**Product**
A hybrid petrol-electric unmanned aircraft that takes off and lands vertically and cruises on a fixed wing.

**Who needs it**
Survey, patrol and light-cargo crews who work from clearings and decks without a runway. Multicopters lack the range, and runway aircraft cannot reach the sites.

**Payload and performance**
- 45 kg of payload and fuel together
- Empty mass 55 kg with batteries; 100 kg at take-off
- Still-air range of 400 km
- At least 4 minutes of hover per flight
- Full lift of at least 1.6 times take-off weight
- Vertical touchdown at up to 1 m/s

**Payload room**
- All payload inside the fuselage, from a small sensor to full load
- A sensor of up to 6 kg must see straight down through a clear opening of 200 x 110 mm

**Size**
- Assembled, with rotors in any position: within 6.2 m span and 3.6 m length, to suit existing shelters
- Packed for a van: no piece longer than 2.5 m, rotors turned or removed

**Environment and safety**
- Light rain, -10 to +40 °C
- A petrol leak must not reach the payload room or the electrics
- Separate manual shut-offs for lift and engine, at least 300 mm from every rotor disc in plan view

**Volume and cost**
- 40 aircraft a year
- Airframe, without engine and electronics: at most €20,000 each
- Tooling: at most €40,000 in all
- Processes and suppliers are open

---

**What the numbers ask for**

At 100 kg the aircraft hovers on 981 N. I expect the low-cost airframe to overrun its mass, so I size lift for 108 kg, or 1,059 N: 265 N on each of four rotors. A 1 m/s touchdown, with the rotors still carrying the weight, puts about 3 g on everything inside.

Cruise needs far less. With an estimated lift-to-drag ratio of 12 and a propeller efficiency of 0.64, 26 m/s takes 1,059 / 12 x 26 / 0.64 = 3.6 kW.

**Separate lift and cruise drives**

A generator feeding all the rotors would have to supply hover, about 17 kW, for a flight that needs 3.6 kW most of the time. Tilting rotors would save the fifth propeller but put a loaded pivot at each one. I use four fixed electric rotors for lift and a 12 kW two-stroke twin driving a pusher. The engine is rated at 15 N m; with a pusher of 28 x 20 inches, cruise takes 6.4 N m at an estimated 5,350 rpm.

The rotors stand on two booms, 1,740 mm apart lengthwise and 1,936 mm across. The booms also carry an inverted-V tail, so no tail cone has to pass the pusher. The tail ends 265 mm behind the rear discs, which keeps the length down.

**Rotors and motors**

With the wing untwisted, rotors of 48 inches (1,219 mm), whose blades rise 29 mm toward their tips, pass the 28-inch pusher's tips by 64 mm. Wing twist can take an estimated 22 mm of that, which leaves 42 mm; with a 30-inch pusher it would leave only 17 mm. Fifty-inch rotors would reach another 25 mm inward and use up most of the 42 mm.

I estimate 15.5 N of thrust per N m. Hover then needs 17 N m, or 18 N m at a front rotor with the balance at its forward limit. The direct-drive motors are rated at 25 N m and peak at 36. At 30 N m each gives about 465 N, so full lift is 4 x 465 / 1,059 = 1.76 times the weight.

Two 12-cell packs in series hold 1.95 kWh and can give 22 Ah x 25 C = 550 A. Hover draws about 200 A.

**A wing that must resist twist**

The wing area is about 2.60 m². At 26 m/s and 108 kg the lift coefficient is 0.98, which is high; this cambered section's margin to the stall has to be worked out.

Full lift, rounded up to 480 N a rotor, bends the 55 x 50 mm main spar at the fuselage: 960 N x 858 mm / 5,180 mm³ = 159 MPa. Twist matters more. With 480 N on one rotor of a boom and 48 N on the other, the wing takes 432 x 0.87 = 376 N m. Half the spar's plies therefore lie at 45 degrees. At about 20 GPa in shear the spar turns roughly 3 degrees.

That twist tilts the thrust against the rotors' torque in yaw. Each motor therefore leans 2 degrees away from the wing.

Milled 6061 ribs carry the booms' moments into the spars. The boom is a 50 x 47 mm carbon tube with an inner doubler. At the doubler's front end it sees 480 N x 810 mm / 2,690 mm³ = 145 MPa. Two M8 screws, 124 mm apart, hold each boom. One front rotor alone pulls 480 x 874 / 124 = 3.4 kN on the rear screw, so aluminium posts, not the printed pylon, take the clamping. The rivet nut's hold in the boom's wall isn't shown yet and needs a sum and a pull test.

**Skins the budget allows**

Laid-up carbon sandwich would be lighter. There are 13 skins, though; at a day each, 40 aircraft would take 520 working days a year. I form them from ABS sheet in one-sided moulds instead: 0.8 mm on the wing, 0.5 mm on the tail and 1.6 mm on the fuselage shells.

ABS carries little load, so laser-cut birch ribs and frames hold the shape and stock carbon tubes do the work. Pylons, tail roots and apex are printed in ASA, which needs no tools. Fittings are cut, milled or turned from aluminium.

**Control surfaces**

Four ailerons and four ruddervators hang on stainless wires that draw out for service. An aileron at full travel needs about 0.6 N m at cruise, from 414 Pa x 0.052 m² x 0.095 m x 0.3. The servo holds 1.2 N m, and its arm and the horn are both 28 mm long.

Each surface is fixed at its middle and has 2 mm free at each end. Over 30 K, half an aileron grows 0.7 mm.

**Petrol in its own bay**

The 12.9 litre tank sits near the centre of mass, so burning fuel hardly moves the balance. A welded aluminium well surrounds it and drains below the belly. Filler and vent also leave downward. One unbroken pipe runs aft from the well to behind the firewall, and no hose enters the cabin.

**Balancing 6 kg or 35 kg**

Payload clamps to two T-tracks on the cabin floor. The battery tray slides on the same tracks for light loads. For heavy ones it moves to a bay in the stern, which frees the tracks over their whole length. With a full tank and 35.5 kg at x = -400 mm, the centre of mass lies about 49 mm ahead of the rotors' middle, inside the 15 to 60 mm allowed.

**Landing bows**

Wheels serve no purpose here. Two bent 7075 blades, 8 mm thick, act as springs. I estimate 600 N on a rear leg at touchdown. At the screw holes that gives 600 x 310 / (42.8 x 8² / 6) = about 410 MPa, against roughly 500 MPa yield. That leaves out the stress peak at the holes and a touchdown on one leg. Both must be calculated before release, and the blades reshaped if they would yield.

**Wiring**

Plus and minus run side by side from a 400 A fuse and a contactor, through the wing and down inside the booms, in 25, 16 and 10 mm² silicone wire. Drawer connectors with guide pins mate as the wing goes on the fuselage and the booms go on the wing. A converter supplies 8.4 V, backed by a small battery. Tail leads run inside the booms.

**Assembly and service**

Frames, floor and well are bonded into one shell, and the other shell closes over them. The tank then slides in from the cabin behind a door with ten screws, and comes out the same way. Ribs are threaded on the spars before the skins close.

In the field, red thumb screws hold wing and booms, and a flush latch holds each outer panel. The tail slides on the boom ends and takes one bolt a side. The control surfaces' servos come out on their hatches.

**Check against the brief**

- Payload and fuel, 45 kg: to be tested, at 108 kg take-off.
- Empty mass 55 kg, take-off 100 kg: missed. I estimate 63 and 108 kg, the price of ABS skins. Held to 100 kg, the aircraft carries 37 kg. Saving the 8 kg takes carbon skins that bear load, with lighter ribs and spars behind them; the saving has to be worked out, and 13 working days an aircraft set against the €20,000. Does the buyer want them at that price, before the skin moulds are ordered?
- Range 400 km: to be tested. It takes 4.3 hours; at an estimated 2.55 litres an hour, 2% more than with a 30-inch pusher, that is 10.9 of 12.9 litres.
- Hover, 4 minutes: to be tested. Four fifths of the charge, less 0.17 kWh for avionics in cruise, gives 4.9 minutes at 17 kW.
- Lift, 1.6 times weight: to be tested; 1.76 estimated, or 1.64 when level with the balance at its forward limit.
- Touchdown at 1 m/s: to be tested.
- Payload inside: met; all 559 mm of track lie under the canopy.
- Sensor opening: met, 226 x 128 mm.
- Span and length: met, 5.47 m and 3.23 m with blades pointing forward.
- Packed length: met; the boom is longest at 2.27 m.
- Temperature: control-surface growth is covered, 0.7 of 2 mm. The ABS skins' growth against the carbon spars is still to be calculated; the whole aircraft is to be tested.
- Rain and leak containment: to be tested. The fuel valve's coil lies in the well, where a leak can reach it; it must be sealed against petrol or moved out.
- Shut-offs: met; they sit under the nose, about 370 mm from the nearest disc.
- Volume, airframe and tooling cost: not costed. Parts, moulds and hours for 40 a year must be priced before release. Formed skins, flat-cut ribs, stock tube and printed fairings serve it.

Weak spots remain. Yaw control at full demand is modest, an estimated 28 N m, so first hovers should be tethered. What wind demands has to be set against it; more motor lean or a stiffer spar would add yaw. Wing twist can bring the rear tips to an estimated 42 mm from the pusher's, and a strike could bring the aircraft down. This stays open until blade flexing and the engine's movement on its rubber mounts are added up; if too little is left, the pusher must shrink or the spar be stiffened. Loads between 6 and 14 kg must be ballasted to 14 kg. For that, each aircraft comes with eight steel plates of 1 kg, a loose kit that is not drawn; they are clamped to the T-tracks under the load, with their middle at x = -760 mm. The model still has the ABS skins.

design.py (build123d, millimetres) builds the pieces and their assembly, and ends with product, the parts list, where each made piece names the folder of its shop programs. Its other words: bodies: what moves as one, the first standing still; joins: how the copies of a body hold; joints: a tree, each at 0 in the pose drawn; loops: pins that close a linkage; cables: drawn only; order: each copy with the way it comes from, and how far; show: about six seconds of the product at work; carries: the load of its use; yearly: how many are made in a year; spec: the ratings, loads, sizes and flows of such a product; drives: what moves each axis; tools: tool points with their payload; balances: it walks, flies, swims or balances. Part 1 of 6:

FILE: design.py
"""Petrol-electric VTOL fixed-wing UAV: 5,470 span, 45 kg of payload and fuel.

x runs aft from the middle of the four lift rotors, y to starboard, z up from the ground.
Handed pieces are drawn for starboard (side = 1) and mirrored for port (side = -1).
"""

import functools
import math
from bisect import bisect
from collections import namedtuple
from itertools import accumulate, pairwise

from build123d import *


# Spars, joiners, booms and tail tubes are bought carbon tube of stock sizes, which comes cut to length and drilled
SKIN, TAIL_SKIN, POD_WALL, CANOPY_WALL = 0.8, 0.5, 1.6, 1.2
BOND, PLAY, SLACK = 0.1, 0.2, 0.3  # glue line; play of a bonded seat or slot; play round plywood or a painted tube
FILL, NOSE_FILL, RIM = 0.19, 0.16, 0.09  # glue line under a formed skin and behind the wing's nose, and half of that between two rims
PLY, THICK_PLY, WEB = 4, 6, 3
WAY_D, CLINCH_D = 11, 4.2  # hole for a grommet or a cable bush, and for a self-clinching nut M3
SIDES, PAYLOAD, FUEL = (1, -1), 45, 9.5  # kg; the fuel is part of the payload

# Aerofoils: tangent points (share of chord, height over chord, slope), then where the straight rear flank begins and its angle
WING_TOP = ((0.025, 0.038, 39), (0.12, 0.088, 18), (0.35, 0.1235, 0), (0.7, 15))
WING_BOTTOM = ((0.03, 0.026, 19), (0.2, 2.75))
TAIL_FLANK = ((0.03, 0.038, 24), (0.2, 4.2))
EDGE = 1  # half the trailing edge's thickness

# Wing. A panel lies in its chord frame: trailing edge on the y axis, chord toward -x
Panel = namedtuple("Panel", "top bottom y chord edge skin")
SPAN, CHORD, INCIDENCE = 5470, 520, WING_BOTTOM[-1][1]
WING_EDGE_X, WING_Z = 325, 642  # trailing edge; the flat underside
JOINT_Y, JOINT_GAP, TIP_Y = 1020, 0.6, 2560
CENTRE = Panel(WING_TOP, WING_BOTTOM, (-JOINT_Y, JOINT_Y), (CHORD, CHORD), (0, 0), SKIN)
OUTER = Panel(WING_TOP, WING_BOTTOM, (JOINT_Y + JOINT_GAP, TIP_Y), (CHORD, 398), (0, -57), SKIN)
TIP_ROWS = ((2577, 396, 0.998), (2595, 392, 0.99), (2630, 381, 0.96), (2662, 359, 0.9), (2690, 326, 0.8), (2712, 284, 0.66), (2727, 230, 0.46), (SPAN / 2, 165, 0.12))  # y, chord, fullness
MAIN_SPAR, REAR_SPAR = (-37, 675), (152, 662)  # x, z
MAIN_TUBE, OUTER_TUBE, REAR_TUBE, PIN_TUBE = (55, 2.5), (50 - PLAY, 1.4), (25, 1.5), (22 - PLAY, 0.9)  # diameter, wall; the joiners are ground to slide
OUTER_SPAR_Y, PIN_Y = (720, 2350), (870, 1410)
PIN_RIB_Y, SPAR_RIB_Y = PIN_Y[1] - 10, OUTER_SPAR_Y[1] - 10
HARD_RIB_X, HARD_RIB_T = (-100, 200), 18
BOOM_RIB_X, BOOM_RIB_T, BOOM_RIB_ENDS, BOOM_RIB_WEB = (-68, 168), 16, (31, 16), 3  # its ends' radii; what its pockets leave between them
BOOM_RIB_SHOULDERS, BOOM_RIB_TOP_X, BOOM_RIB_H = (54, 29), (-7, 117), 80  # it slopes from these heights at its ends up to these x at its full height
BOOM_RIB_POCKET, BOOM_RIB_CORNER, EAR_THREAD = ((15, 46), (96, 42), (96, 64), (15, 71)), 4.5, (3, 10)  # x and height of the pockets' corners; diameter and depth for a socket's screws
RIB_PITCH, RIBS_A_SIDE, RIB_LAND, NOSE_SPAR_D = 147, 6, 7, 8  # the centre wing's ribs; what is left round a lightening hole; the dowel behind the skins' nose seam
BAY_RIBS_Y = [PIN_RIB_Y + k * (SPAR_RIB_Y - PIN_RIB_Y) // 5 for k in (-1, 1, 2, 3, 4)]
POD_SCREWS_X, POD_SCREWS_Y, BOOM_SCREWS_X = (-78, 176), 110, (4, 128)
SEATS = {-78: 713, 4: 718, 128: 693, 176: 682}  # x of a wing screw: z of its seat
WASHER_D, WASHER_T, WING_SCREWS = 34, 2, {"Long wing screw": 100, "Short wing screw": 75, "Long boom screw": 115, "Short boom screw": 90}
LOOM_X, LOOM_Z, CONDUIT_Z = 66, 676, 672  # cable way between the spars: its plugs, and the centre wing's conduit
CONDUITS, CONDUIT_LAP, THIN_LEAD, WIRE_SLEEVE = {"centre": (34.5, 29), "outer": (21.2, 16.5), "tail": (13, 10)}, 7, 3, (4, 2.5)  # outside and bore
PITOT_WAY, RECEIVER, RECEIVER_AT = (LOOM_X - 30, WING_Z + 23), (46, 16), (14, 1640)  # x and z of the pitot's lead in the ribs; a satellite receiver with its compass, far from the power leads: size, x and y
SERVO_BAY_W, SERVO_WAY = 71, (-50.5, 13.5)  # between the conduits' ends at an aileron's servo; their x and z from its frame
PLUG_D, SOCKET_L, PLUG_L, FLOAT = 16, 18, 14, 0.5  # signal plugs, and the play that every blind-mate plug has all round
DRAWER, DRAWER_NOSE, DRAWER_H, DRAWER_EARS, GUIDES = (82, 24), (62, 18, 20), 32, (104, 4, 7), ((-36, 5), (36, 4))  # power connectors: body, nose, ears (span, from z, to z), guide pins (x, diameter)
EAR_SCREWS, INSERT = (-46.5, 46.5), (5, 8)  # x of a socket's screws; diameter and length of their inserts
BARRELS_X, BARREL_D, BARREL_L, PILLAR_D, PILLAR_H = (-24, 0, 24), 13.8, 7, 18, 5  # their cable outlets: plus, signals, minus
LATCH_X, CANOPY_LATCH_X, LATCH_LIFT = -8, -413, 0.9
LATCH_W, LATCH_L, LATCH_DEPTH, LATCH_NECK, LATCH_PIN, KEEPER_D, KEEPER_HOLE, KEEPER_X = 28, 70, 12, 22, (56, -3.5), 29.95, 30, 9
LIGHT_X, LIGHT_Y = -47, 2650
PITOT_Z, PITOT_D, PITOT_REACH, PITOT_HOLDER = 12, 10, 310, (13.8, 84, 4)  # its tip stands 0.6 chord ahead of the wing; holder: diameter, length, how far it stands out
PITOT_BLOCK, PITOT_BLOCK_X = (20, 25, 40), 24  # height, width, length, and how far behind the wing's nose
PITOT_Y = 2 * RIB_PITCH - WEB / 2 - BOND - PITOT_BLOCK[1] / 2
ROOT_RIB_Y, END_RIB_Y, TIP_RIB_Y = JOINT_Y + JOINT_GAP + THICK_PLY / 2, JOINT_Y - THICK_PLY / 2, TIP_Y - PLY / 2

# Control surfaces: chord behind the hinge, length, y of the first horn, distance from servo shaft to hinge, travel, thickness of the middle hinge
Flap = namedtuple("Flap", "panel chord length first reach travel lug")
ARM, SERVO_W, HORN_T, BALL_W, HINGE_T, FLAP_WALL = 28, 10, 2.5, 3.5, 2, 0.8
END_T, END_GAP, LUG_R, LUG_PLAY = 1, 2, 3.5, 0.5  # a surface is located at its middle hinge, and each end is free to grow by 2
WIRE_D, WIRE_R, WIRE_LEG, WIRE_EYE = 2, 3, 10, 180  # hinge wire, its bends, the leg that it is drawn out by, and the angle of its eye
HORN_Y = BALL_W + HORN_T / 2
SERVO_WINDOW, SERVO_MIDDLE, WINDOW_R, SERVO_FLANGE = (58, 50), (-10, 26), 3, (18, 20.5)
SERVO_HOLES = [(x, w) for x in (-34, 14) for w in (-5, 5)]  # standard 40 x 20 servo, holes on 48 x 10
HATCH_SCREWS = [(SERVO_MIDDLE[0] + i * 33.5, SERVO_MIDDLE[1] + j * 30) for i in (-1, 1) for j in (-1, 1)]
HORN_SLOT, LINK_END = (10, 28), 9
HATCH_SIZE, SERVO_HATCH_T, SERVO_FRAME_T = (77, 70), 1.4, 6
AILERON = Flap(OUTER, 95, 545, 1703, 90, 20, 6)

# Booms and lift units
PYLON_H, RIVET_NUT = 18, (11, 22, 15, 20.5)  # from the boom's top to the wing's flat underside; closed rivet nut: diameter, length, head, depth
BOOM_Y, BOOM_D, BOOM_WALL, BOOM_X = 968, 50, 1.5, (-921, 1327)
BOOM_Z = WING_Z - PYLON_H - BOOM_D / 2
ROTOR_X, ROTOR_D = 870, 1219  # as drawn, with the wing untwisted, the rear rotors pass 64 from the pusher's tips, and further under thrust
MOUNT_L, MOUNT_TOP, MOUNT_W, MOUNT_WINDOW, MOUNT_CORNER, MOTOR_HOLES = 100, 42, 80, 29, 4.5, (34, 68)
# Each motor leans away from the wing by a little more than its boom bends in hover, so that thrust adds to torque in yaw, which an ABS-skinned wing's twist would cancel
MOTOR_LEAN, MOTOR_SEAT_Z, MOUNT_BLANK_TOP, MOTOR_SPOT_D = 2, MOUNT_TOP + 1, MOUNT_TOP + 3, 9.5  # degrees; the seat's middle, and the table before it is faced; spot faces for the screws
CLAMP_L, CLAMP_X, CONTROLLER_HOLES = 66, 122, (50, 46)
MOUNT_WINDOWS, MOUNT_SCREWS, CLAMP_SCREWS, WINDOW_Z = (-21.5, 21.5), (-43, 0, 43), (-24, 24), (-20, 16)
MOUNT_GAPS, CLAMP_GAPS = ((-27, 18), (27, 18)), ((0, MOUNT_WINDOW),)  # between the straps' ears: x, length
COLLAR_R, TABLE_T, NECK_W, NECK_HOLE, COLLAR_FILLET, EAR_W, EAR_Z, SLIT, CROSS_HOLE = 28, 5, 28, 23, 6.5, 9, 34, 2, 5.2
MOTOR_D, MOTOR_H, HUB_D, HUB_H, DRIVE_PINS = 120, 80, 84, 20, 17
STATOR, STATOR_Z, AIR_GAP = (110, 56), 13, 0.5  # diameter and length of the stack, and its height above the mount
CONTROLLER, CONTROLLER_FOOT = (106, 60, 32), 10
SUPPLY_PLUG, PHASE_PLUG, PHASE_Z = (22, 20, 4), (32, 10, 16, 21), 7  # diameter or width and height, length inside and outside the controller
ROTOR_ROWS = ((20, 50, 0, 14, 10), (62, 46, 6, 13, 12), (120, 62, 17, 13, 18), (195, 98, 20, 13, 24), (275, 116, 18, 12, 28), (355, 104, 15, 10, 30), (440, 76, 12, 8, 32), (520, 50, 10, 5.5, 35), (575, 34, 8, 4, 38), (600, 25, 7, 3.5, 39), (ROTOR_D / 2, 9, 7, 2, 39))
ROTORS = (("front right", -1, 1, 37, -1), ("rear right", 1, 1, 25, 1), ("front left", -1, -1, -47, 1), ("rear left", 1, -1, -21, -1))  # end, side, angle of the blades, 1 for anticlockwise
# Pylon: height above the boom's axis, x of its nose and of its tail, half-width. It sweeps out into the boom's shoulders and into the wing
PYLON_ROWS = ((11, -186, 312, 23.6), (19, -181, 306, 21.8), (27, -181, 305, 20.6), (35, -184, 310, 21), (43, -188, 318, 23), (65, -192, 324, 24))
PYLON_ENDS, PYLON_EDGE, PYLON_JOINT_X = (130, 170), 1.5, 152  # lengths of its nose and tail, half its trailing edge; it is printed in two lengths
PYLON_HEM = ((-200, 21), (-150, 21), (-74, 11.5), (156, 11.5), (232, 21), (330, 21))  # x and z of its lower edge, which is kept a bead thick
PYLON_HOLLOW, PYLON_SOLID_X, POST_D, RIVET_HEAD_T = (-168, 272, 17.5), (-11, 156), 20, 1.5  # nose, tail and half-width inside; what stays solid round the posts
SPIGOT_D, CAP_H, CAP_WALL = BOOM_D - 2 * BOOM_WALL - PLAY, 8, 1.3
BOOM_WAY_D, LEAD_BUSH, SLEEVE_X, SLEEVE_BORE = 20, (15.8, 13.8, 8), (-60, 190), 44  # bushes keep the leads off the carbon's edges; the doubler inside the boom

# Tail. Its panels lie in a frame on the boom's axis, with y down the slope
TAIL_SLOPE, TAIL_EDGE_X, TAIL_END_X, APEX_Z, APEX_BEND = 30, 1735, 1745, BOOM_Z + 525.5, 60
TAIL = Panel(TAIL_FLANK, TAIL_FLANK, (-1022, -45), (188, 243), (-19, 0), TAIL_SKIN)
RUDDERVATOR = Flap(TAIL, 58, 391, -815, 48, 25, HINGE_T)
TAIL_SPAR_X, TAIL_TUBE, TAIL_LOOM_X, TAIL_RIBS = -184, (14, 1), -165, (-1020, -47)
BLISTER = ((-4, 94, 86, 38), (3, 77, 69, 30), (6, 65, 57, 24), (7.3, 53, 45, 18))  # height, length, width, corner
TAIL_SPAR_Y, SPAR_PIN_D, ROOT_POCKETS, ROOT_WALL = (-1040, BOOM_D / 2), 3, ((-238, -194), (-156, -116), (-114, -72)), 1.6  # the spar passes through both walls of its tube
SPAR_HOLE = 9 / 16 * 25.4  # reamed, with room for the glue
TAIL_BAY_RIBS_Y, TAIL_BAY_W, TAIL_NOSE_D = (-250, -450, -660, -845), 76, 6  # plain ribs; between the conduits' ends at a servo; the dowel behind the nose seam
APEX_SCREWS_X, APEX_SEAT, APEX_LAP, APEX_WALL, APEX_HOLLOW = (1552, 1634), 6, 18, 1.6, (-172, -55)
COLLAR_X, COLLAR_L, COLLAR_D, SPIGOT_L = 1262, 75, 56, 40
COLLAR_PIN_X, COLLAR_BORE, SPIGOT_BORE = 1292, PLUG_D + PLAY, 43.5
TAIL_TUBE_X = (COLLAR_X + COLLAR_L - TAIL_EDGE_X, TAIL_END_X - CAP_H - TAIL_EDGE_X + 4)

# Pod: x, belly z, belly half-width, chine half-width, chine z, shoulder half-width, top z, roundness of the shoulder
POD_ROWS = (
    (-1289, 541, 8, 11, 554, 8, 576, 0.6),
    (-1275, 522, 16, 30, 553, 18, 595, 0.75),
    (-1240, 488, 33, 64, 550, 38, 625, 0.85),
    (-1170, 443, 68, 120, 546, 69, 681, 0.88),
    (-1050, 399, 118, 180, 540, 106, 756, 0.88),
    (-860, 376, 165, 219, 534, 132, 822, 0.88),
    (-700, 376, 177, 227, 531, 138, 834, 0.88),
    (-450, 376, 172, 213, 530, 139, 813, 0.8),
    (-250, 376, 158, 195, 530, 143, 764, 0.6),
    (-97, 376, 148, 181, 530, 146, 721, 0.4),
    (110, 376, 137, 167, 530, 144, 672, 0.35),
    (300, 376, 126, 153, 530, 136, 649, 0.3),
    (480, 389, 114, 139, 530, 124, 642, 0.3),
    (640, 403, 103, 126, 530, 113, 636, 0.3),
)
BELLY_Z, BELLY_ROUND, POD_END_X = 376, 0.3, 622
DRAFT = 1.1  # of the belly and the deck
DECK_BEVEL = ((-190, -5), (-176, 2.5), (-150, 3.5), (-110, 3.5), (-30, 3.5), (60, 3.5), (150, 3.5), (240, 2.5), (300, 1.5), (322, -5))  # x, depth
SEAM_X, SEAM_Z, SEAM_RISE, SEAM_GAP, CANOPY_END_X = -195, 664, 5.25, 0.6, -99
SCOOP = ((465, 150, 7), (650, 146, 50))  # x, y, radius at each end
FIREWALL_T, THRUST_Z = 3, 544
HATCH_X, HATCH_L, HATCH_W, HATCH_T = -695, 270, 200, 0.6
BELLY_SCREWS = [(i * (HATCH_L / 2 - 12), j * (HATCH_W / 2 - 10)) for i in (-1, 0, 1) for j in (-1, 1)]
BELLY_OPENING, BELLY_CORNER, MASTER_AT, ANTENNA_AT = (HATCH_L - 44, HATCH_W - 40), 12, (-900, 28), (-510, 22)
NOSE_SWITCH_AT, SWITCH_HOLE = (-1150, 28), 12.2  # lift arming to starboard and ignition to port, clear of all five discs
STRIP_W, STRIP_T, STRIPS = 24, 1, {"nose": (-1, -1230, -864), "keel": (-1, -575, 280), "deck": (1, -86, 318), "spine": (1, 335, 615)}  # behind the halves' seam: belly or back, from x, to x
FRAMES_X = {"nose": -1080, "cabin": -860, "gear": -455, "front bulkhead": -252, "front wing": -91, "rear wing": 163, "rear gear": 243, "aft": 440, "tail": POD_END_X - THICK_PLY / 2}
FRAME_T, FRAME_W = {name: THICK_PLY if name in ("gear", "front wing", "rear wing", "rear gear", "tail") else PLY for name in FRAMES_X}, 30
FLOOR_Z, FLOOR_W, FLOOR_END_X, TRAY_Z = 412, 196, -226, 494
LEDGES = ((-780, -470, 178), (-851, -760, 167))  # the floor's wing to starboard, which carries fuses and contactor: from x, to x, y
FLOOR_WINDOWS = ((HATCH_X, BELLY_OPENING[0], 128), (-517, 98, 104), (-355, 168, 104))  # x, length, width; a payload looks out through the first
WALL_WAYS, WALL_Z, WALL_WAY_D, CROSS_WAY = {"front bulkhead": 158, "front wing": 147}, 568, 26, (147, 620, 20)  # y of the looms' holes; y, z and diameter of that for the port feeders
LEAD_WAYS = {"rear wing": (143, 540), "rear gear": (138, 540), "aft": (125, 565)}  # y and z of the holes for the engine's leads
AFT_OPENING, WING_FRAME_WINDOWS = (228, 444, 608), ((0, 96, 421), (94, 36, 440), (-94, 36, 440))  # width, from z, to z; y, width, from z
PACK_WAYS, PACK_WAY_Z, PACK_WAY = {"front bulkhead": 158, "front wing": 147, "rear wing": 137, "rear gear": 100}, 505, (26, 11)  # slots to starboard for the leads of the stern bay: y; z; height, width
KEEL_Y, KEEL_LAP_Z, REAR_KEEL_TOP, DECK_TENONS = 60, 400, 429, (57, 30)
LAPPED, FRONT_TENON_Z, REAR_TENON_Z = ("gear", "front wing", "rear gear", "aft"), (391, 403), (411, 421)  # frames that are halved with the keelsons
LONGERON_Y, LONGERON_Z = 86, (604, 620)
BEAM_L, BEAM_W, BEAM_H, BEAM_POCKET = 250, 20, 16, 14
BEAM_TOP, BEAM_SCREWS, PLATE_LIFT = 637, (-85, -30, 30, 85), 4
SILL_X, SILL_W, CANOPY_RIM_W, STUDS_X, STUD_SLIDE = (-1078, -12), 34, 28, (-800, -105), 12  # in the seam's frame
STUD_D, STUD_L, STUD_HEAD, STUD_HEAD_T = 7, 5.5, 12, 2.5
PIPE_AT, PIPE, PIPE_X = (72, 430), (6, 1), (-201, 635)  # the fuel pipe: y and z; diameter, wall
FIREWALL_WAYS = ((-66, 565), (66, 565), PIPE_AT, (0, 600))  # for the plug leads, the fuel pipe and the crank sensor
FIREWALL_SCREWS = ((68, 621), (96, 594), (96, 460), (32, 414))  # y, z

# Fuel bay: the tank lies on the centre of mass, in a closed aluminium well that drains below the belly
TANK_X, TANK_W, TANK_Z, TANK_R, TANK_WALL = (-231, 155), 238, (437, 593), 25, 3  # 12.9 litres; liners and pads take 1 % of scatter and 2 % of swell
WELL_W, WELL_Z, WELL_R, WELL_T = 248, (FLOOR_Z + THICK_PLY + BOND, 616), (15, 45), 0.5  # corners: below, above
WELL_X = (FRAMES_X["front bulkhead"] + PLY / 2 + BOND, FRAMES_X["rear wing"] - THICK_PLY / 2 - BOND - WELL_T)
CAP_X, MOUTH_D, CAP_D, CAP_PCD, CAP_T, CAP_BLOCK, BARB_Z = -150, 36, 72, 60, 3, (36, 20), 12.5  # the block's width and top, and its barbs, above the tank
CAP_GASKET_T, CAP_NUT, VALVE, BARB_L = 2, (6, 16, 9, 1.6), (15, 32), 12  # closed rivet nut: diameter, length, head, and the head's height, to which the gasket is drawn down
PORTS_AT, PORT_D, PORT_THREAD, PORT_END_Z, PORT_TOP, PICKUP, PICKUP_X = (-238, 84), 14, 10, 360, 435.5, (26, 18, 14), 40  # vent to starboard, filler to port
WELL_DRAINS, WELL_DRAIN_D, DRAINS_X, DRAIN_Y, DRAIN_D = ((-236, -30), (146, -30)), 8, (200, 580), 16, 6  # those in the skin let out rain
DOOR_LAND, DOOR_SILL, GASKET_T, GASKET_SQUEEZE, VALVE_WAY_Y = 15, 434, 3, 1, -30  # the tank slides out into the cabin over the sill, which keeps a leak in the well
LINERS_X, LINER_L, PAD_W, PAD_H, PADS_Y, REAR_PAD_T = (FRAMES_X["front wing"], 118), 20, 20, 110, 62, 5
UNION = (11, 16, 10)  # diameter, length, barb

# Equipment in the cabin
BATTERY, BATTERY_X, PACK_SOCKET_X, STRAPS_X, STRAP_W, STRAP_SLOT = (115, 100, 205), -560, 16, (-85, 30), 25, 5  # the two packs stand in line on a tray, which slides on the rails from x = -715 to -395
PACK_TRAY_L, PACK_TRAY_W, PACK_SCREWS_X, PACK_FOOT, COUNTERSUNK = 270, 180, 90, (15, 5), {3: (6.72, 1.86), 8: (17.92, 4.96)}  # foot, and ISO 10642 heads: diameter, height
PACK_NOSE, PACK_HEAD, PACK_POLES, PACK_CATCH = (18, 38, 14), (30, 42, 20), 10, (1.6, 10, 0.6)  # the packs' plug: x, y, z of nose and head; y of its leads; the catch's thickness, width and barb
FUSE, FUSE_AT, CONTACTOR_H, CONTACTOR_AT, FUSE_BOX, FUSE_BOX_AT = (150, 50, 34), (-772, 140), 66, (-652, 150), (130, 52, 40), (-540, 150)
INLET, INLET_HOLES, CABIN_INLET_X = (72, 50, 30), ((-29, 0), (29, 0)), 36  # the stern bay's socket for the packs' lead; that for the cabin is in the fuse holder's lid
RAIL_X, RAIL_Y, RAIL_W, RAIL_H, RAIL_SLOT = (-849, -290), 80, 19, 9.5, (8.2, 13.5, 3.2, 7)  # T-track 3/4 x 3/8; its slot: mouth, undercut, and the undercut's floor and roof
LOAD_X = -400  # the middle of a full load on the rails
PAYLOAD_SOCKET_AT = (-100, TRAY_Z - THICK_PLY - 12)  # y and z in the cabin frame's cross bar
TRAY_X, TRAY_SCREWS_X, TRAY_SCREWS_Y = (-1125, -864), (-1096, -876), 60
TRAY_WINDOWS = ((-1014, 0, 64, 28), (-1008, 70, 62, 32), (-1008, -70, 62, 32), (-925, 0, 34, 22), (-922, 44, 64, 28), (-922, -44, 64, 28))  # x, y, length, width
AUTOPILOT_AT, AUTOPILOT_HOLES, DAMPER_H = (-925, 0), (50, 34), 10
BOARD_AT, BOARD, BOARD_HOLES, STANDOFF_H = (-1014, 0), (96, 140, 2), (86, 90), 10
BOARD_PLUGS = {"converter": (-12, 0), "backup": (-38, -26), "right wing": (-6, 60), "left wing": (-6, -60), "autopilot": (40, 0), "master switch": (-38, 61), "lift switch": (-32, 51), "ignition switch": (-38, -61),
               "throttle": (28, -60), "ignition": (28, 61), "contactor": (39, -30), "fuse": (39, 29), "front pack": (28, 50), "rear pack": (28, -49),
               "second supply": (-16, 38), "fuel valve": (40, 61), "payload": (-33, -52)}
WALL_LANES = {"plus": (-4.5, 4.5), "minus": (4.5, 4.5), "loom": (4.5, -4.5), "engine": (-4.5, -4.5), "receiver": (0, -10)}  # y and z from the middle of the looms' hole
RADIO_AT, BACKUP_AT = (-922, 88), (-914, -86)
UNIT_THREAD, UNIT_FOOT, CONTACTOR_HOLES, FUSE_HOLES, FUSE_BOX_HOLES, RAIL_SCREWS = 8, 12, ((-27, 0), (27, 0)), ((-67, 0), (67, 0)), ((-57, 0), (57, 0)), range(-264, 265, 88)
AUTOPILOT, RADIO, BACKUP, CONVERTER, CONVERTER_HOLES = (66, 50, 26), (70, 44, 20), (90, 36, 22), (100, 60, 32), (80, 40)
IGNITION, IGNITION_SCREWS = (70, 50, 28), (-22, 22)
IGNITION_Z, BRACKET_SCREWS, BRACKET_T, BRACKET_H, BRACKET_END = 565, (-4, 12), 2, 30, 62

# Stern bay. With a heavy load in the cabin the packs' tray is screwed under the belly here, in place of the hatch, and the packs stand inside
BAY_X, BAY_OPENING, BAY_HATCH, BAY_ARCH, BAY_WEB_Y = 415, (262, 110), (280, PACK_TRAY_W, 0.8), (140, 620), 68  # the aft frame's arch over the packs: width, top; the rear gear frame's web for the socket
BAY_LUG, BAY_SPACER, BAY_BOLT_Z, BAY_BOLT_DEPTH = (16, 25, 18), (12, 6), 12, 12.6  # x, y, z of the four lugs on the keelsons; the spacer under each; the bolt through the keelson

BOWS_X, BOW_W, HEEL_W, BOW_T, BOW_TOP, BOW_SLOPE, BOW_R, BOW_TRACK = (FRAMES_X["gear"], FRAMES_X["rear gear"]), 56, 46, 8, 170, 55, 52, 776
TOE_W, BOW_SCREWS, BOW_SPACER = 14, (32, 100), (12, 6)  # the toe's tip; x and y between the four screws; their spacers: diameter, length
GEAR_RUNNER, GEAR_Y, GEAR_BAR, GEAR_T = (64, 26), 55, 26, 8
CLEAT, CLEAT_X, CLEAT_BOLT_X = (45, 15, 20), 4, 39  # x, y, z of the cleats on the gear plates; their near end and their bolt, from the bow's middle

# Engine
PUSHER_D, PUSHER_ANGLE, HUB_X, PUSHER_HUB, SPINNER_D = 711, 48, 806, 30, 104
PUSHER_ROWS = ((16, 34, 32, 20, 20), (60, 42, 33, 16, 25), (130, 52, 29, 12, 26), (210, 50, 21, 9, 23), (285, 42, 16, 7, 20), (326, 32, 14, 5, 18), (PUSHER_D / 2, 22, 13, 3.5, 17))
SPINNER_STEP = SPINNER_D - 3.2
PLATE_T, PUSHER_PCD, PILOT_L, SPINNER_L, SPINNER_SEAT = 4, 38, 44, 138, 130
HEAD_Y, SILENCER_AT, INTAKE_L = 118, (100, 448), 168
CYLINDER_X, ISOLATOR_L, ENGINE_HOLES, ENGINE_FLANGE = 708, 20, (80, 116), 6
ISOLATOR_D, ISOLATOR_SPIGOT, ISOLATOR_SLEEVE, SNUBBER_L, SNUBBER_T = 26, 15, 9, 10, 2
THROTTLE_Y, THROTTLE_Z, THROTTLE_REACH, THROTTLE_TRAVEL = -42, 440, 122, 37.5
BRACKET_START, BRACKET_WALL, SERVO_CUTOUT = -43, POD_END_X - CYLINDER_X + THROTTLE_REACH, (40.4, 2 * SERVO_W + 0.4)


def sin(degrees):
    return math.sin(math.radians(degrees))


def cos(degrees):
    return math.cos(math.radians(degrees))


def tan(degrees):
    return math.tan(math.radians(degrees))


UP = (Align.CENTER, Align.CENTER, Align.MIN)
DOWN = (Align.CENTER, Align.CENTER, Align.MAX)
WING = Location((WING_EDGE_X, 0, WING_Z + EDGE * cos(INCIDENCE)), (0, INCIDENCE, 0))
FIN = Location((TAIL_EDGE_X, BOOM_Y, BOOM_Z), (-TAIL_SLOPE, 0, 0))
SEAM = Location((SEAM_X, 0, SEAM_Z), (0, -SEAM_RISE, 0))
MOTOR_SEAT = Location((0, 0, MOTOR_SEAT_Z), (0, MOTOR_LEAN, 0))  # on a motor mount, whose x points away from the wing


def handed(place, side):
    """A starboard place as it is, or its image on the port side."""
    if side > 0:
        return place
    plane = Plane(place)
    origin, x_dir, z_dir = (Vector(v.X, -v.Y, v.Z) for v in (plane.origin, plane.x_dir, plane.z_dir))
    return Location(Plane(origin, x_dir, z_dir))


def both(*places):
    """Starboard places, then their images to port."""
    return [handed(place, side) for side in SIDES for place in places]


def point(place, x=0, y=0, z=0):
    return (place * Pos(x, y, z)).position


def in_wing(x, y, z):
    return point(WING.inverse(), x, y, z)


def grid(along_x, along_y):
    return [(i * along_x / 2, j * along_y / 2) for i in (-1, 1) for j in (-1, 1)]


def ring(diameter, count, start=0):
    return [(diameter / 2 * cos(start + 360 * k / count), diameter / 2 * sin(start + 360 * k / count)) for k in range(count)]


def crossing(p, a, q, b):
    """Where the line from p along a meets the line from q along b, in XY."""
    return p + a * ((q - p).cross(b).Z / a.cross(b).Z)


def curve(points):
    """A straight line through two points, or a conic from three."""
    return Edge.make_line(*points) if len(points) == 2 else Edge.make_bezier(*points)


def along(spans, steps=24):
    """Points on a chain of lines and conics."""
    out = []
    for span in spans:
        p, corner, q = span if len(span) == 3 else (span[0], (span[0] + span[1]) / 2, span[1])
        out += [p * (1 - t) ** 2 + corner * (2 * t * (1 - t)) + q * t**2 for t in (k / steps for k in range(steps))]
    return [*out, spans[-1][-1]]


def between(table, x):
    """y at x, from points (x, y) in rising order."""
    k = min(max(bisect([p[0] for p in table], x), 1), len(table) - 1)
    (x0, y0), (x1, y1) = table[k - 1], table[k]
    return y0 + (y1 - y0) * (x - x0) / (x1 - x0)


def outline_face(spans):
    return Face(Wire([curve(span) for span in spans]))


def hand(side):
    """Turns the piece in hand into its port twin."""
    if side < 0:
        mirror(about=Plane.XZ, mode=Mode.REPLACE)


# ---------------------------------------------------------------- aerofoil panels


def chord_at(panel, y):
    return between(list(zip(panel.y, panel.chord)), y)


def edge_at(panel, y):
    return between(list(zip(panel.y, panel.edge)), y)


def arch(foil, chord, inset=0.0, aft=0.0, full=1.0):
    """One side of a section, from the nose to aft ahead of the trailing edge (x = 0), as conics and a straight flank; full flattens it."""
    *nose, (start, flank) = foil
    knots = [*((chord * (s - 1), chord * h, slope) for s, h, slope in nose), (chord * (start - 1), EDGE + chord * (1 - start) * tan(flank), -flank)]
    knots = [(-chord, 0, 90), *((x, EDGE + (z - EDGE) * full, math.degrees(math.atan(full * tan(slope)))) for x, z, slope in knots)]
    ways = [Vector(cos(slope), sin(slope)) for _, _, slope in knots]
    points = [Vector(x + inset * way.Y, z - inset * way.X) for (x, z, _), way in zip(knots, ways)]
    spans = [(p, crossing(p, a, q, b), q) for (p, a), (q, b) in pairwise(zip(points, ways))]
    return [*spans, (points[-1], Vector(-aft, EDGE + aft * full * tan(flank) - inset / ways[-1].X))]


def height(panel, face, x, y, inset=0.0):
    """z of a panel's upper (face 1) or lower (face -1) surface."""
    spans = arch(panel.top if face > 0 else panel.bottom, chord_at(panel, y), inset)
    return face * between([(p.X, p.Y) for p in along(spans)], x - edge_at(panel, y))


def section(panel, y, inset=0.0, aft=0.0, chord=None, full=1.0):
    """A closed section in the plane y = 0."""
    top, bottom = ([[Vector(p.X + edge_at(panel, y), 0, face * p.Y) for p in span] for span in arch(foil, chord or chord_at(panel, y), inset, aft, full)] for foil, face in ((panel.top, 1), (panel.bottom, -1)))
    return outline_face([*top, (top[-1][-1], bottom[-1][-1]), *(span[::-1] for span in bottom[::-1])])


@functools.cache
def half_body(panel, face, inset=0.0, past=0.0):
    """All between the chord plane and one surface; past lets it run out beyond the plane and the open ends. Inset, it leaves a land at the trailing edge and an even wall round the tip."""
    def wire(y, chord, full=1.0):
        spans = arch(panel.top if face > 0 else panel.bottom, chord, inset * max(full, 0.75), 1.5 * inset, full)
        nose, tail = spans[0][0], spans[-1][-1]
        spans += pairwise([tail, Vector(tail.X, -past - 1), Vector(nose.X, -past - 1), nose])
        return Wire([curve([Vector(p.X + edge_at(panel, y), y, face * p.Y) for p in span]) for span in spans])
    ends = [wire(y, chord_at(panel, y)) for y in (panel.y[0] - past, panel.y[1] + past * (panel != OUTER))]
    straight = Solid.make_loft(ends, ruled=True)
    if panel != OUTER:
        return straight
    return straight.fuse(Solid.make_loft([ends[1], *(wire(y - inset * math.sqrt(1 - full**2), chord, full) for y, chord, full in TIP_ROWS)]))


def flank_frame(panel, face, y):
    """On a panel's flat flank at the trailing edge: x aft, y along the edge, z upward."""
    angle = (panel.top if face > 0 else panel.bottom)[-1][1]
    edge = Vector(panel.edge[1] - panel.edge[0], panel.y[1] - panel.y[0]).normalized()
    normal = Vector(cos(angle), 0, -face * sin(angle)).cross(edge).normalized()
    return Location(Plane((edge_at(panel, y), y, face * EDGE), edge.cross(normal), normal))


def wedge(flap):
    return flap.panel.top[-1][1] + flap.panel.bottom[-1][1]


def hinge_height(flap):
    """The radius of a control surface's nose, which touches both flanks."""
    return (flap.chord + 2 * EDGE / tan(wedge(flap))) * tan(wedge(flap) / 2)


def pitch(flap):
    return flap.length + HINGE_T + 2 * (END_T + END_GAP)


def linkage_frames(flap):
    """One for each surface: on the lower flank under the hinge, in the plane of the push rod."""
    first = flank_frame(flap.panel, -1, flap.first) * Pos(-flap.chord, 0, 0)
    return [first, first * Pos(0, pitch(flap), 0)]


def servo_x(flap):
    return -math.sqrt(flap.reach**2 - (hinge_height(flap) - SERVO_W) ** 2)


def hinge_frames(flap):
    return [linkage_frames(flap)[0] * Pos(0, HORN_Y + (k - 0.5) * pitch(flap), 0) for k in range(3)]


def lug_frames(flap):
    return [frame * Pos(0, HORN_Y, 0) for frame in linkage_frames(flap)]


def on_hinge(flap, y):
    """Where the hinge's axis passes y: z outward along it, x aft."""
    axis = Plane(hinge_frames(flap)[0] * Pos(0, 0, hinge_height(flap)))
    return Location(Plane(axis.origin + axis.y_dir * ((y - axis.origin.Y) / axis.y_dir.Y), axis.y_dir.cross(Vector(0, 0, 1)), axis.y_dir))


def plan(place, x=0, y=0, z=0):
    """A place as it is seen square to the chord."""
    at, way = point(place, x, y, z), Plane(place).y_dir
    return Location((at.X, at.Y, 0), (0, 0, math.degrees(math.atan2(-way.X, way.Y))))


def as_routed(flap, place):
    """The wing's flanks are cut square to themselves, the tail's square to the chord."""
    return place if flap == AILERON else plan(place)


def flap_cut(flap, face):
    """The cut-out for both surfaces of a panel: (place, length in x, width in y). The skin's lip just clears their noses."""
    r, lean, inner = hinge_height(flap), wedge(flap) * (face > 0), hinge_height(flap) - flap.panel.skin
    lip = math.sqrt((r + 0.6) ** 2 - inner**2) + 0.6
    x, z = inner * sin(lean) - lip * cos(lean), r + face * inner * cos(lean) + lip * sin(lean)
    place, depth = hinge_frames(flap)[1] * Location((x, 0, z), (0, lean, 0)), 2 * flap.chord + 40
    return as_routed(flap, place) * Pos(depth / 2, 0), depth, 2 * pitch(flap) + HINGE_T + 1.4


def servo_cuts(flap):
    return [(as_routed(flap, frame * Pos(servo_x(flap) + SERVO_MIDDLE[0], SERVO_MIDDLE[1])), *(size + 0.8 for size in SERVO_WINDOW)) for frame in linkage_frames(flap)]


def wing_latch():
    """On the crest at the joint, in the chord frame: z out of the skin, x along the latch."""
    x = in_wing(LATCH_X, 0, WING_Z + 80).X
    return Location((x, JOINT_Y + JOINT_GAP / 2, height(CENTRE, 1, x, 0) + BOND), (0, 0, 90))


def latch_cut():
    return plan(wing_latch()), 2 * LATCH_L + 2, LATCH_W + 1


def skin_cuts(panel, face):
    """Windows that are routed in a skin: (place, length in x, width in y)."""
    if panel == CENTRE:
        return [(plan(WING.inverse() * place), DRAWER_EARS[0] + 2, DRAWER[1] + 2) for place in power_joints() if face < 0]
    flap = AILERON if panel == OUTER else RUDDERVATOR
    return [flap_cut(flap, face), *(servo_cuts(flap) if face < 0 else [latch_cut()] * (panel == OUTER))]


def wing_screws():
    return [(x, side * y) for side in SIDES for y, xs in ((POD_SCREWS_Y, POD_SCREWS_X), (BOOM_Y, BOOM_SCREWS_X)) for x in xs]


def power_joints():
    """On the wing's underside, one in each hard rib, then one in each boom rib."""
    return [place for y in (POD_SCREWS_Y, BOOM_Y) for place in both(Pos(LOOM_X, y, WING_Z))]


@functools.cache
def light_place():
    """Under the tip, in the chord frame: z into the skin."""
    at, normal = half_body(OUTER, -1).find_intersection_points(Axis((in_wing(LIGHT_X, 0, WING_Z).X, LIGHT_Y, -100), (0, 0, 1)))[0]
    return Location(Plane(at, z_dir=-normal))


def pitot_place():
    """On the leading edge, in the chord frame: z points ahead."""
    return Pos(-CHORD, PITOT_Y, PITOT_Z) * Rot(0, -90, 0)


def skin_holes(panel, face):
    """Holes that are drilled in a skin: (place with z along the hole, diameter)."""
    if panel != CENTRE:
        flap = AILERON if panel == OUTER else RUDDERVATOR
        holes = [(frame * Pos(servo_x(flap) + x, y), 2.6) for frame in linkage_frames(flap) for x, y in HATCH_SCREWS]
        return [*holes, *[(light_place(), 10.2)] * (panel == OUTER)] if face < 0 else []
    if face > 0:
        return [(WING.inverse() * Pos(x, y, SEATS[x] + 5), WASHER_D + 2) for x, y in wing_screws()] + [(place * Pos(-KEEPER_X, 0), KEEPER_HOLE) for place in both(wing_latch())] + [(pitot_place(), PITOT_HOLDER[0] + PLAY)]
    return [(WING.inverse() * Pos(x, y, WING_Z), 9) for x, y in wing_screws()]


@functools.cache
def blisters(inset=0.0):
    """The domes over the tail's servos."""
    out = []
    for frame in linkage_frames(RUDDERVATOR):
        middle = point(frame, servo_x(RUDDERVATOR) + SERVO_MIDDLE[0], SERVO_MIDDLE[1])
        flank = flank_frame(TAIL, 1, middle.Y)
        seat = flank * Pos(point(flank.inverse(), *middle).X, 0, -inset)
        with BuildPart() as dome:
            for z, length, width, corner in BLISTER:
                with BuildSketch(Plane(seat).offset(z)):
                    RectangleRounded(length, width, corner)
            loft()
        out.append(dome.part)
    return out


def skin(panel, face, side=1):
    """An upper (face 1) or lower skin, as it is trimmed and drilled."""
    domed = panel == TAIL and face > 0
    with BuildPart() as p:
        add([half_body(panel, face), *(blisters() if domed else [])])
        add([half_body(panel, face, panel.skin, 1), *(blisters(panel.skin) if domed else [])], mode=Mode.SUBTRACT)
        split(bisect_by=Plane.XY.offset(face * RIM), keep=Keep.TOP if face > 0 else Keep.BOTTOM)
        for place, length, width in skin_cuts(panel, face):
            with BuildSketch(Plane(place)):
                RectangleRounded(length, width, WINDOW_R)
            extrude(amount=100, both=True, mode=Mode.SUBTRACT)
        for place, d in skin_holes(panel, face):
            with Locations(place):
                Cylinder(d / 2, 30, mode=Mode.SUBTRACT)
        hand(side)
    return p.part


def make_centre_upper_skin():
    return skin(CENTRE, 1)


def make_centre_lower_skin():
    return skin(CENTRE, -1)


def make_right_upper_skin():
    return skin(OUTER, 1)


def make_right_lower_skin():
    return skin(OUTER, -1)


def make_left_upper_skin():
    return skin(OUTER, 1, -1)


def make_left_lower_skin():
    return skin(OUTER, -1, -1)


def make_right_tail_upper_skin():
    return skin(TAIL, 1)


def make_right_tail_lower_skin():
    return skin(TAIL, -1)


def make_left_tail_upper_skin():
    return skin(TAIL, 1, -1)


def make_left_tail_lower_skin():
    return skin(TAIL, -1, -1)


# ---------------------------------------------------------------- pod and canopy

POD_STEPS = [math.hypot(b[0] - a[0], max(abs(v - u) for u, v in zip(a[1:7], b[1:7]))) for a, b in pairwise(POD_ROWS)]

POD_RUN = [0, *accumulate(POD_STEPS)]
POD_RATES = [[(v - u) / h for u, v in zip(a, b)] for (a, b), h in zip(pairwise(POD_ROWS), POD_STEPS)]
POD_SLOPES = [POD_RATES[0], *([2 * p * q / (p + q) if p * q > 0 else 0 for p, q in zip(a, b)] for a, b in pairwise(POD_RATES)), POD_RATES[-1]]


def pod_row(run):
    """The row so far along the pod's outline, on curves that never overshoot the given rows."""
    k = min(max(bisect(POD_RUN, run) - 1, 0), len(POD_STEPS) - 1)
    h = POD_STEPS[k]
    t = (run - POD_RUN[k]) / h
    return [(1 + 2 * t) * (1 - t) ** 2 * a + t * (1 - t) ** 2 * h * p + t * t * (3 - 2 * t) * b + t * t * (t - 1) * h * q for a, b, p, q in zip(POD_ROWS[k], POD_ROWS[k + 1], POD_SLOPES[k], POD_SLOPES[k + 1])]


POD_RUN_AT = [(pod_row(run)[0], run) for run in range(-5, int(POD_RUN[-1]) + 6)]


def pod_flats(x):
    """The four straight stretches of the starboard half of a section, as (y, z): belly, lower side, upper side, top."""
    _, belly, belly_y, chine_y, chine_z, top_y, top, shoulder = pod_row(between(POD_RUN_AT, x))
    chine, low, high = Vector(chine_y, chine_z), Vector(belly_y, belly), Vector(top_y, top)
    low_flat = belly_y * math.exp(-BELLY_ROUND * (chine - low).length / belly_y)
    top_flat = top_y * math.exp(-1.4 * shoulder * (chine - high).length / top_y)
    keel, crown = (Vector(0, belly), Vector(low_flat, belly + low_flat * tan(DRAFT))), (Vector(top_flat, top - top_flat * tan(DRAFT)), Vector(0, top))
    return [keel, (low + (chine - low) * BELLY_ROUND, chine), (chine, high + (chine - high) * shoulder), crown]


def pod_spans(x, inset=0.0):
    """That half section, inset square to the skin, with conics round the belly and the shoulder."""
    flats = []
    for flat, later in zip(pod_flats(x), pod_flats(x + 0.5)):
        inward = (flat[1] - flat[0]).normalized().rotate(Axis.Z, 90)
        flats.append([p + inward * (inset * math.hypot(1, 2 * (q - p).dot(inward))) for p, q in zip(flat, later)])
    flats[0][0] = Vector(0, flats[0][1].Y - flats[0][1].X * tan(DRAFT))
    flats[3][1] = Vector(0, flats[3][0].Y + flats[3][0].X * tan(DRAFT))
    low, chine, high = (crossing(a[0], a[1] - a[0], b[0], b[1] - b[0]) for a, b in pairwise(flats))
    return [flats[0], (flats[0][1], low, flats[1][0]), (flats[1][0], chine), (chine, flats[2][1]), (flats[2][1], high, flats[3][0]), flats[3]]


def pod_section(x, inset=0.0):
    """The whole section in XY: x to starboard, y up."""
    right = pod_spans(x, inset)
    return outline_face([*right, *([Vector(-p.X, p.Y) for p in span[::-1]] for span in right[::-1])])


def pod_width(x, z, inset=0.0):
    return between([(p.Y, p.X) for p in along(pod_spans(x, inset)[1:-1])], z)


def pod_net(run, inset, half):
    """A section's lines and conics in space: all round, or the starboard half run on past the middle."""
    x = pod_row(run)[0]
    spans = pod_spans(x, inset)
    if half:
        keel, *side, crown = spans
        low, high = keel[0] - Vector(1, tan(DRAFT)) * (8 + inset), crown[1] - Vector(1, -tan(DRAFT)) * (8 + inset)
        spans = [(low, keel[1]), *side, (crown[0], high), (high, low)]
    else:
        spans += [[Vector(-p.X, p.Y) for p in span[::-1]] for span in spans[::-1]]
    return [[Vector(x, p.X, p.Y) for p in span] for span in spans]


@functools.cache
def pod_body(inset=0.0, half=False):
    """Lofted from station to station, in cubic patches that meet without a crease."""
    runs = sorted({between(POD_RUN_AT, POD_ROWS[0][0] + inset), *POD_RUN[1:], *((a + b) / 2 for a, b in pairwise(POD_RUN[1:7]))})
    nets = [pod_net(run, inset, half) for run in runs]
    rates = [[[(q - p) / 8 for p, q in zip(a, b)] for a, b in zip(pod_net(run - 4, inset, half), pod_net(run + 4, inset, half))] for run in runs]
    faces = [outline_face(nets[0]), outline_face(nets[-1])]
    for k, (a, b) in enumerate(pairwise(runs)):
        for fore, fore_rate, aft, aft_rate in zip(nets[k], rates[k], nets[k + 1], rates[k + 1]):
            faces.append(Face.make_bezier_surface([fore, [p + r * (b - a) / 3 for p, r in zip(fore, fore_rate)], [p - r * (b - a) / 3 for p, r in zip(aft, aft_rate)], aft]))
    return Solid(Shell(faces)).fix()


@functools.cache
def wing_seat(grown=0.0):
    """What the wing takes from the top of the pod."""
    spans = [[point(WING, p.X, 0, -p.Y) for p in span] for span in arch(WING_BOTTOM, CHORD, -grown)]
    nose, tail = spans[0][0], spans[-1][-1] + Vector(2 + grown / 2, 0, 0)
    spans[-1] = (spans[-1][0], tail)
    spans += pairwise([tail, tail + Vector(40, 0, 40), Vector(tail.X + 40, 0, 900), Vector(nose.X, 0, 900), nose])
    way = Vector(-0.012, 1, -tan(DRAFT))  # draft, so that the half leaves its mould
    return Solid.extrude(Pos(way * -300) * outline_face(spans), way * 600)


@functools.cache
def bevel_line():
    """The bevel on the deck's edge: at each x, how far out it lies along the diagonal between y and z."""
    line = []
    for x, depth in DECK_BEVEL:
        along_chord = in_wing(x, 0, WING_Z).X
        z = point(WING, along_chord, 0, height(CENTRE, -1, along_chord, 0)).Z - pod_width(x, WING_Z) * tan(DRAFT)
        line.append((x, (pod_width(x, z) + z) * sin(45) - depth))
    return line


def deck_bevel(grown=0.0):
    line = [(x, out - grown) for x, out in bevel_line()]
    with BuildPart() as p:
        with BuildSketch(Plane((0, 0, 0), (1, 0, 0), (0, -1, 1))):
            Polygon(*line, (line[-1][0], 700), (line[0][0], 700), align=None)
        extrude(amount=380)
    return p.part


def scoop(grown=0.0):
    """The cone that leads cooling air to a cylinder."""
    (a, tip), (b, mouth) = ((Vector(x, y, THRUST_Z - 3), r + grown) for x, y, r in SCOOP)
    return Solid.make_cone(tip, mouth, (b - a).length, Plane(a, z_dir=b - a))


@functools.cache
def pod_mould():
    """The starboard side of the pod, as its mould has it."""
    return pod_body(half=True).cut(wing_seat(), deck_bevel(), scoop())


def seam_z(x):
    return SEAM_Z + (x - SEAM_X) * tan(SEAM_RISE)


def canopy_latch():
    """On the pod's side at the seam: z out of the skin, x down the latch."""
    at = Vector(CANOPY_LATCH_X, 0, seam_z(CANOPY_LATCH_X))
    def on_skin(dx, dz):
        return Vector(at.X + dx, pod_width(at.X + dx, at.Z + dz), at.Z + dz)
    down = (on_skin(0, -LATCH_L) - on_skin(0, 0)).normalized()
    out = down.cross(on_skin(-10, 0) - on_skin(10, 0)).normalized()
    return Location(Plane(on_skin(0, 0) + out * LATCH_LIFT, down, out))


def pod_latch_window():
    """In the side view: (place in XZ, width, height)."""
    foot = point(canopy_latch(), LATCH_L + 1, 0, -POD_WALL - 1)
    sides = [point(canopy_latch(), 0, way * LATCH_W / 2, z).X for way in (-1, 1) for z in (0, -LATCH_LIFT - POD_WALL)]
    return Pos((max(sides) + min(sides)) / 2, foot.Z + 50), max(sides) - min(sides) + BOND, 100


def keel_z(x, inset=0.0):
    return pod_spans(x, inset)[0][0].Y


def belly_place(x, y):
    """On the belly's outside, which rises toward both sides by the draft; z points into the pod."""
    aft, outward = Vector(2, 0, keel_z(x + 1) - keel_z(x - 1)), Vector(0, 1, math.copysign(tan(DRAFT), y))
    return Location(Plane((x, y, keel_z(x) + abs(y) * tan(DRAFT)), aft, aft.cross(outward)))


@functools.cache
def bay_place():
    """The flat seat of the stern bay's hatch, just clear of the belly; z points into the pod."""
    slope = (keel_z(BAY_X + PACK_SCREWS_X) - keel_z(BAY_X - PACK_SCREWS_X)) / (2 * PACK_SCREWS_X)
    z = min(keel_z(BAY_X + x) - x * slope for x in range(-BAY_HATCH[0] // 2, BAY_HATCH[0] // 2 + 1, 10)) - BOND
    return Location((BAY_X, 0, z), (0, -math.degrees(math.atan(slope)), 0))


def bay_lugs():
    """Starboard, then port: on each lug's underside, on the axis of its hole, with y outward."""
    return [bay_place() * Location((x, side * RAIL_Y, BAY_SPACER[1]), (0, 0, 180 * (side < 0))) for side in SIDES for x in (-PACK_SCREWS_X, PACK_SCREWS_X)]


def bow_screws():
    return [(bow + x, y) for bow in BOWS_X for x, y in grid(*BOW_SCREWS)]


def belly_openings():
    """x of the middle, length, width."""
    return [(HATCH_X, *BELLY_OPENING), (BAY_X, *BAY_OPENING)]


def pod_holes(side):
    """Holes in a shell, as seen on the starboard side: (place with z into the pod, diameter)."""
    deck = [(x, BEAM_W + 1) for x in POD_SCREWS_X] + [(LOOM_X + x, PILLAR_D + 1) for x in BARRELS_X]
    belly = [(NOSE_SWITCH_AT, SWITCH_HOLE), *(((x, DRAIN_Y), DRAIN_D) for x in DRAINS_X), *(((HATCH_X + x, y), 4.5) for x, y in BELLY_SCREWS if y > 0)]
    belly += [(ANTENNA_AT, 6.5), (MASTER_AT, SWITCH_HOLE)] * (side > 0)
    upright = [(*PORTS_AT, PORT_D + 2), *((x, y, BOW_SPACER[0] + 0.5) for x, y in bow_screws() if y > 0), *((x, side * y, WELL_DRAIN_D + 2) for x, y in WELL_DRAINS if side * y > 0)]
    holes = [(Pos(x, POD_SCREWS_Y, WING_Z - 2) * Rot(180, 0, 0), d) for x, d in deck] + [(belly_place(*at), d) for at, d in belly]
    holes += [(lug * Pos(0, 0, -BAY_SPACER[1] / 2), BAY_SPACER[0] + 0.5) for lug in bay_lugs()[:2]]
    return holes + [(Pos(x, y, BELLY_Z + 1), d) for x, y, d in upright]


def pod_shell(side):
    with BuildPart() as p:
        add(pod_mould())
        add(pod_body(POD_WALL, half=True).cut(wing_seat(POD_WALL), deck_bevel(POD_WALL), scoop(POD_WALL)), mode=Mode.SUBTRACT)
        split(bisect_by=Plane.XZ.offset(-RIM), keep=Keep.BOTTOM)
        split(bisect_by=Plane.YZ.offset(POD_END_X - BOND), keep=Keep.BOTTOM)
        split(bisect_by=Plane(SEAM), keep=Keep.BOTTOM)
        place, width, tall = pod_latch_window()
        with BuildSketch(Plane.XZ), Locations(place):
            RectangleRounded(width, tall, WINDOW_R)
        extrude(amount=-300, mode=Mode.SUBTRACT)
        with BuildSketch(Plane.XY.offset(BELLY_Z)):
            for x, length, width in belly_openings():
                with Locations((x, 0)):
                    RectangleRounded(length, width, BELLY_CORNER)
        extrude(amount=30, both=True, mode=Mode.SUBTRACT)
        for place, d in pod_holes(side):
            with Locations(place):
                Cylinder(d / 2, 10, mode=Mode.SUBTRACT)
        hand(side)
    return p.part


def make_right_pod_shell():
    return pod_shell(1)


def make_left_pod_shell():
    return pod_shell(-1)


def strip_z(name, x, depth=0.0):
    """Height of a seam strip's bonded face, or of what lies so deep behind it. Its edges are nearest to the drafted skin."""
    inset = POD_WALL + BOND + STRIP_W / 2 * tan(DRAFT) + depth
    return WING_Z - inset if name == "deck" else keel_z(x, inset) if STRIPS[name][0] < 0 else pod_spans(x, inset)[-1][-1].Y


def strip_line(name, depth=0.0):
    _, start, end = STRIPS[name]
    steps = (end - start) // 18
    return [(x, strip_z(name, x, depth)) for x in (start + (end - start) * k / steps for k in range(steps + 1))]


def seam_strip(name):
    """Laps 12 on to each half of the pod."""
    with BuildPart() as p:
        with BuildSketch(Plane.XZ):
            with BuildLine():
                middle = Spline(*strip_line(name, STRIP_T / 2))
                faces = [Spline(*(middle @ (k / 60) + (middle % (k / 60)).rotate(Axis.Z, 90) * (way * STRIP_T / 2) for k in range(61))) for way in (-1, 1)]
            with BuildLine() as rim:
                add(faces)
                for end in (0, 1):
                    Line(faces[0] @ end, faces[1] @ end)
            make_face(rim.edges())
        extrude(amount=STRIP_W / 2, both=True)
    return p.part


def make_nose_strip():
    return seam_strip("nose")


def make_keel_strip():
    return seam_strip("keel")


def make_deck_strip():
    return seam_strip("deck")


def make_spine_strip():
    return seam_strip("spine")


@functools.cache
def canopy_edge():
    """The canopy's rear edge in the seam's frame, starboard half from outside in: it follows the wing's nose."""
    edge = []
    for x in (-192, -186, -176, -160, -140, -120, -108):
        at = in_wing(x, 0, 700)
        z = point(WING, at.X, 0, height(CENTRE, 1, at.X + 1, 0)).Z + 1.2
        edge.append(point(SEAM.inverse(), x, pod_width(x, z, CANOPY_WALL), z))
    first, last = edge[0], edge[-1]
    end = point(SEAM.inverse(), CANOPY_END_X - 6, 0, 718).X
    return [(-4, first.Y + 40), (-4, first.Y - 3), *((min(p.X, end), p.Y) for p in edge[1:]), (end, last.Y - 25)]


def keeper_holes():
    return both(SEAM.inverse() * canopy_latch() * Pos(-KEEPER_X, 0))


def make_canopy():
    with BuildPart() as p:
        add(pod_body().moved(SEAM.inverse()))
        split(bisect_by=Plane.XY.offset(SEAM_GAP))
        add(pod_body(CANOPY_WALL).moved(SEAM.inverse()), mode=Mode.SUBTRACT)
        with BuildSketch():
            Polygon(*canopy_edge(), *((x, -y) for x, y in canopy_edge()[::-1]), (900, -300), (900, 300), align=None)
        extrude(amount=200, both=True, mode=Mode.SUBTRACT)
        with Locations(*keeper_holes()):
            Cylinder(KEEPER_HOLE / 2, 16, mode=Mode.SUBTRACT)
    return p.part


# ---------------------------------------------------------------- spars, ribs and fittings of the wing and the tail


def tube(diameter, wall, length):
    """Along z from 0."""
    with BuildPart() as p:
        with BuildSketch():
            Circle(diameter / 2)
            Circle(diameter / 2 - wall, mode=Mode.SUBTRACT)
        extrude(amount=length)
    return p.part


def make_main_spar():
    return tube(*MAIN_TUBE, 2 * JOINT_Y)


def make_rear_spar():
    return tube(*REAR_TUBE, 2 * JOINT_Y)


def make_outer_spar():
    return tube(*OUTER_TUBE, OUTER_SPAR_Y[1] - OUTER_SPAR_Y[0])


def make_incidence_pin():
    return tube(*PIN_TUBE, PIN_Y[1] - PIN_Y[0])


def make_tail_spar():
    """Along z from its upper end; a spring pin crosses it on the tail tube's axis."""
    with BuildPart() as p:
        add(tube(*TAIL_TUBE, TAIL_SPAR_Y[1] - TAIL_SPAR_Y[0]))
        with Locations((0, 0, -TAIL_SPAR_Y[0])):
            Cylinder(SPAR_PIN_D / 2, 2 * TAIL_TUBE[0], rotation=(90, 0, 0), mode=Mode.SUBTRACT)
    return p.part


def wing_hole(x, z, diameter):
    at = in_wing(x, 0, z)
    return at.X, at.Z, diameter


def lightening(panel, y, x, margin=10):
    """A round hole halfway between the skins."""
    top, bottom = height(panel, 1, x, y), height(panel, -1, x, y)
    return x, (top + bottom) / 2, 2 * round((top - bottom) / 2 - margin)
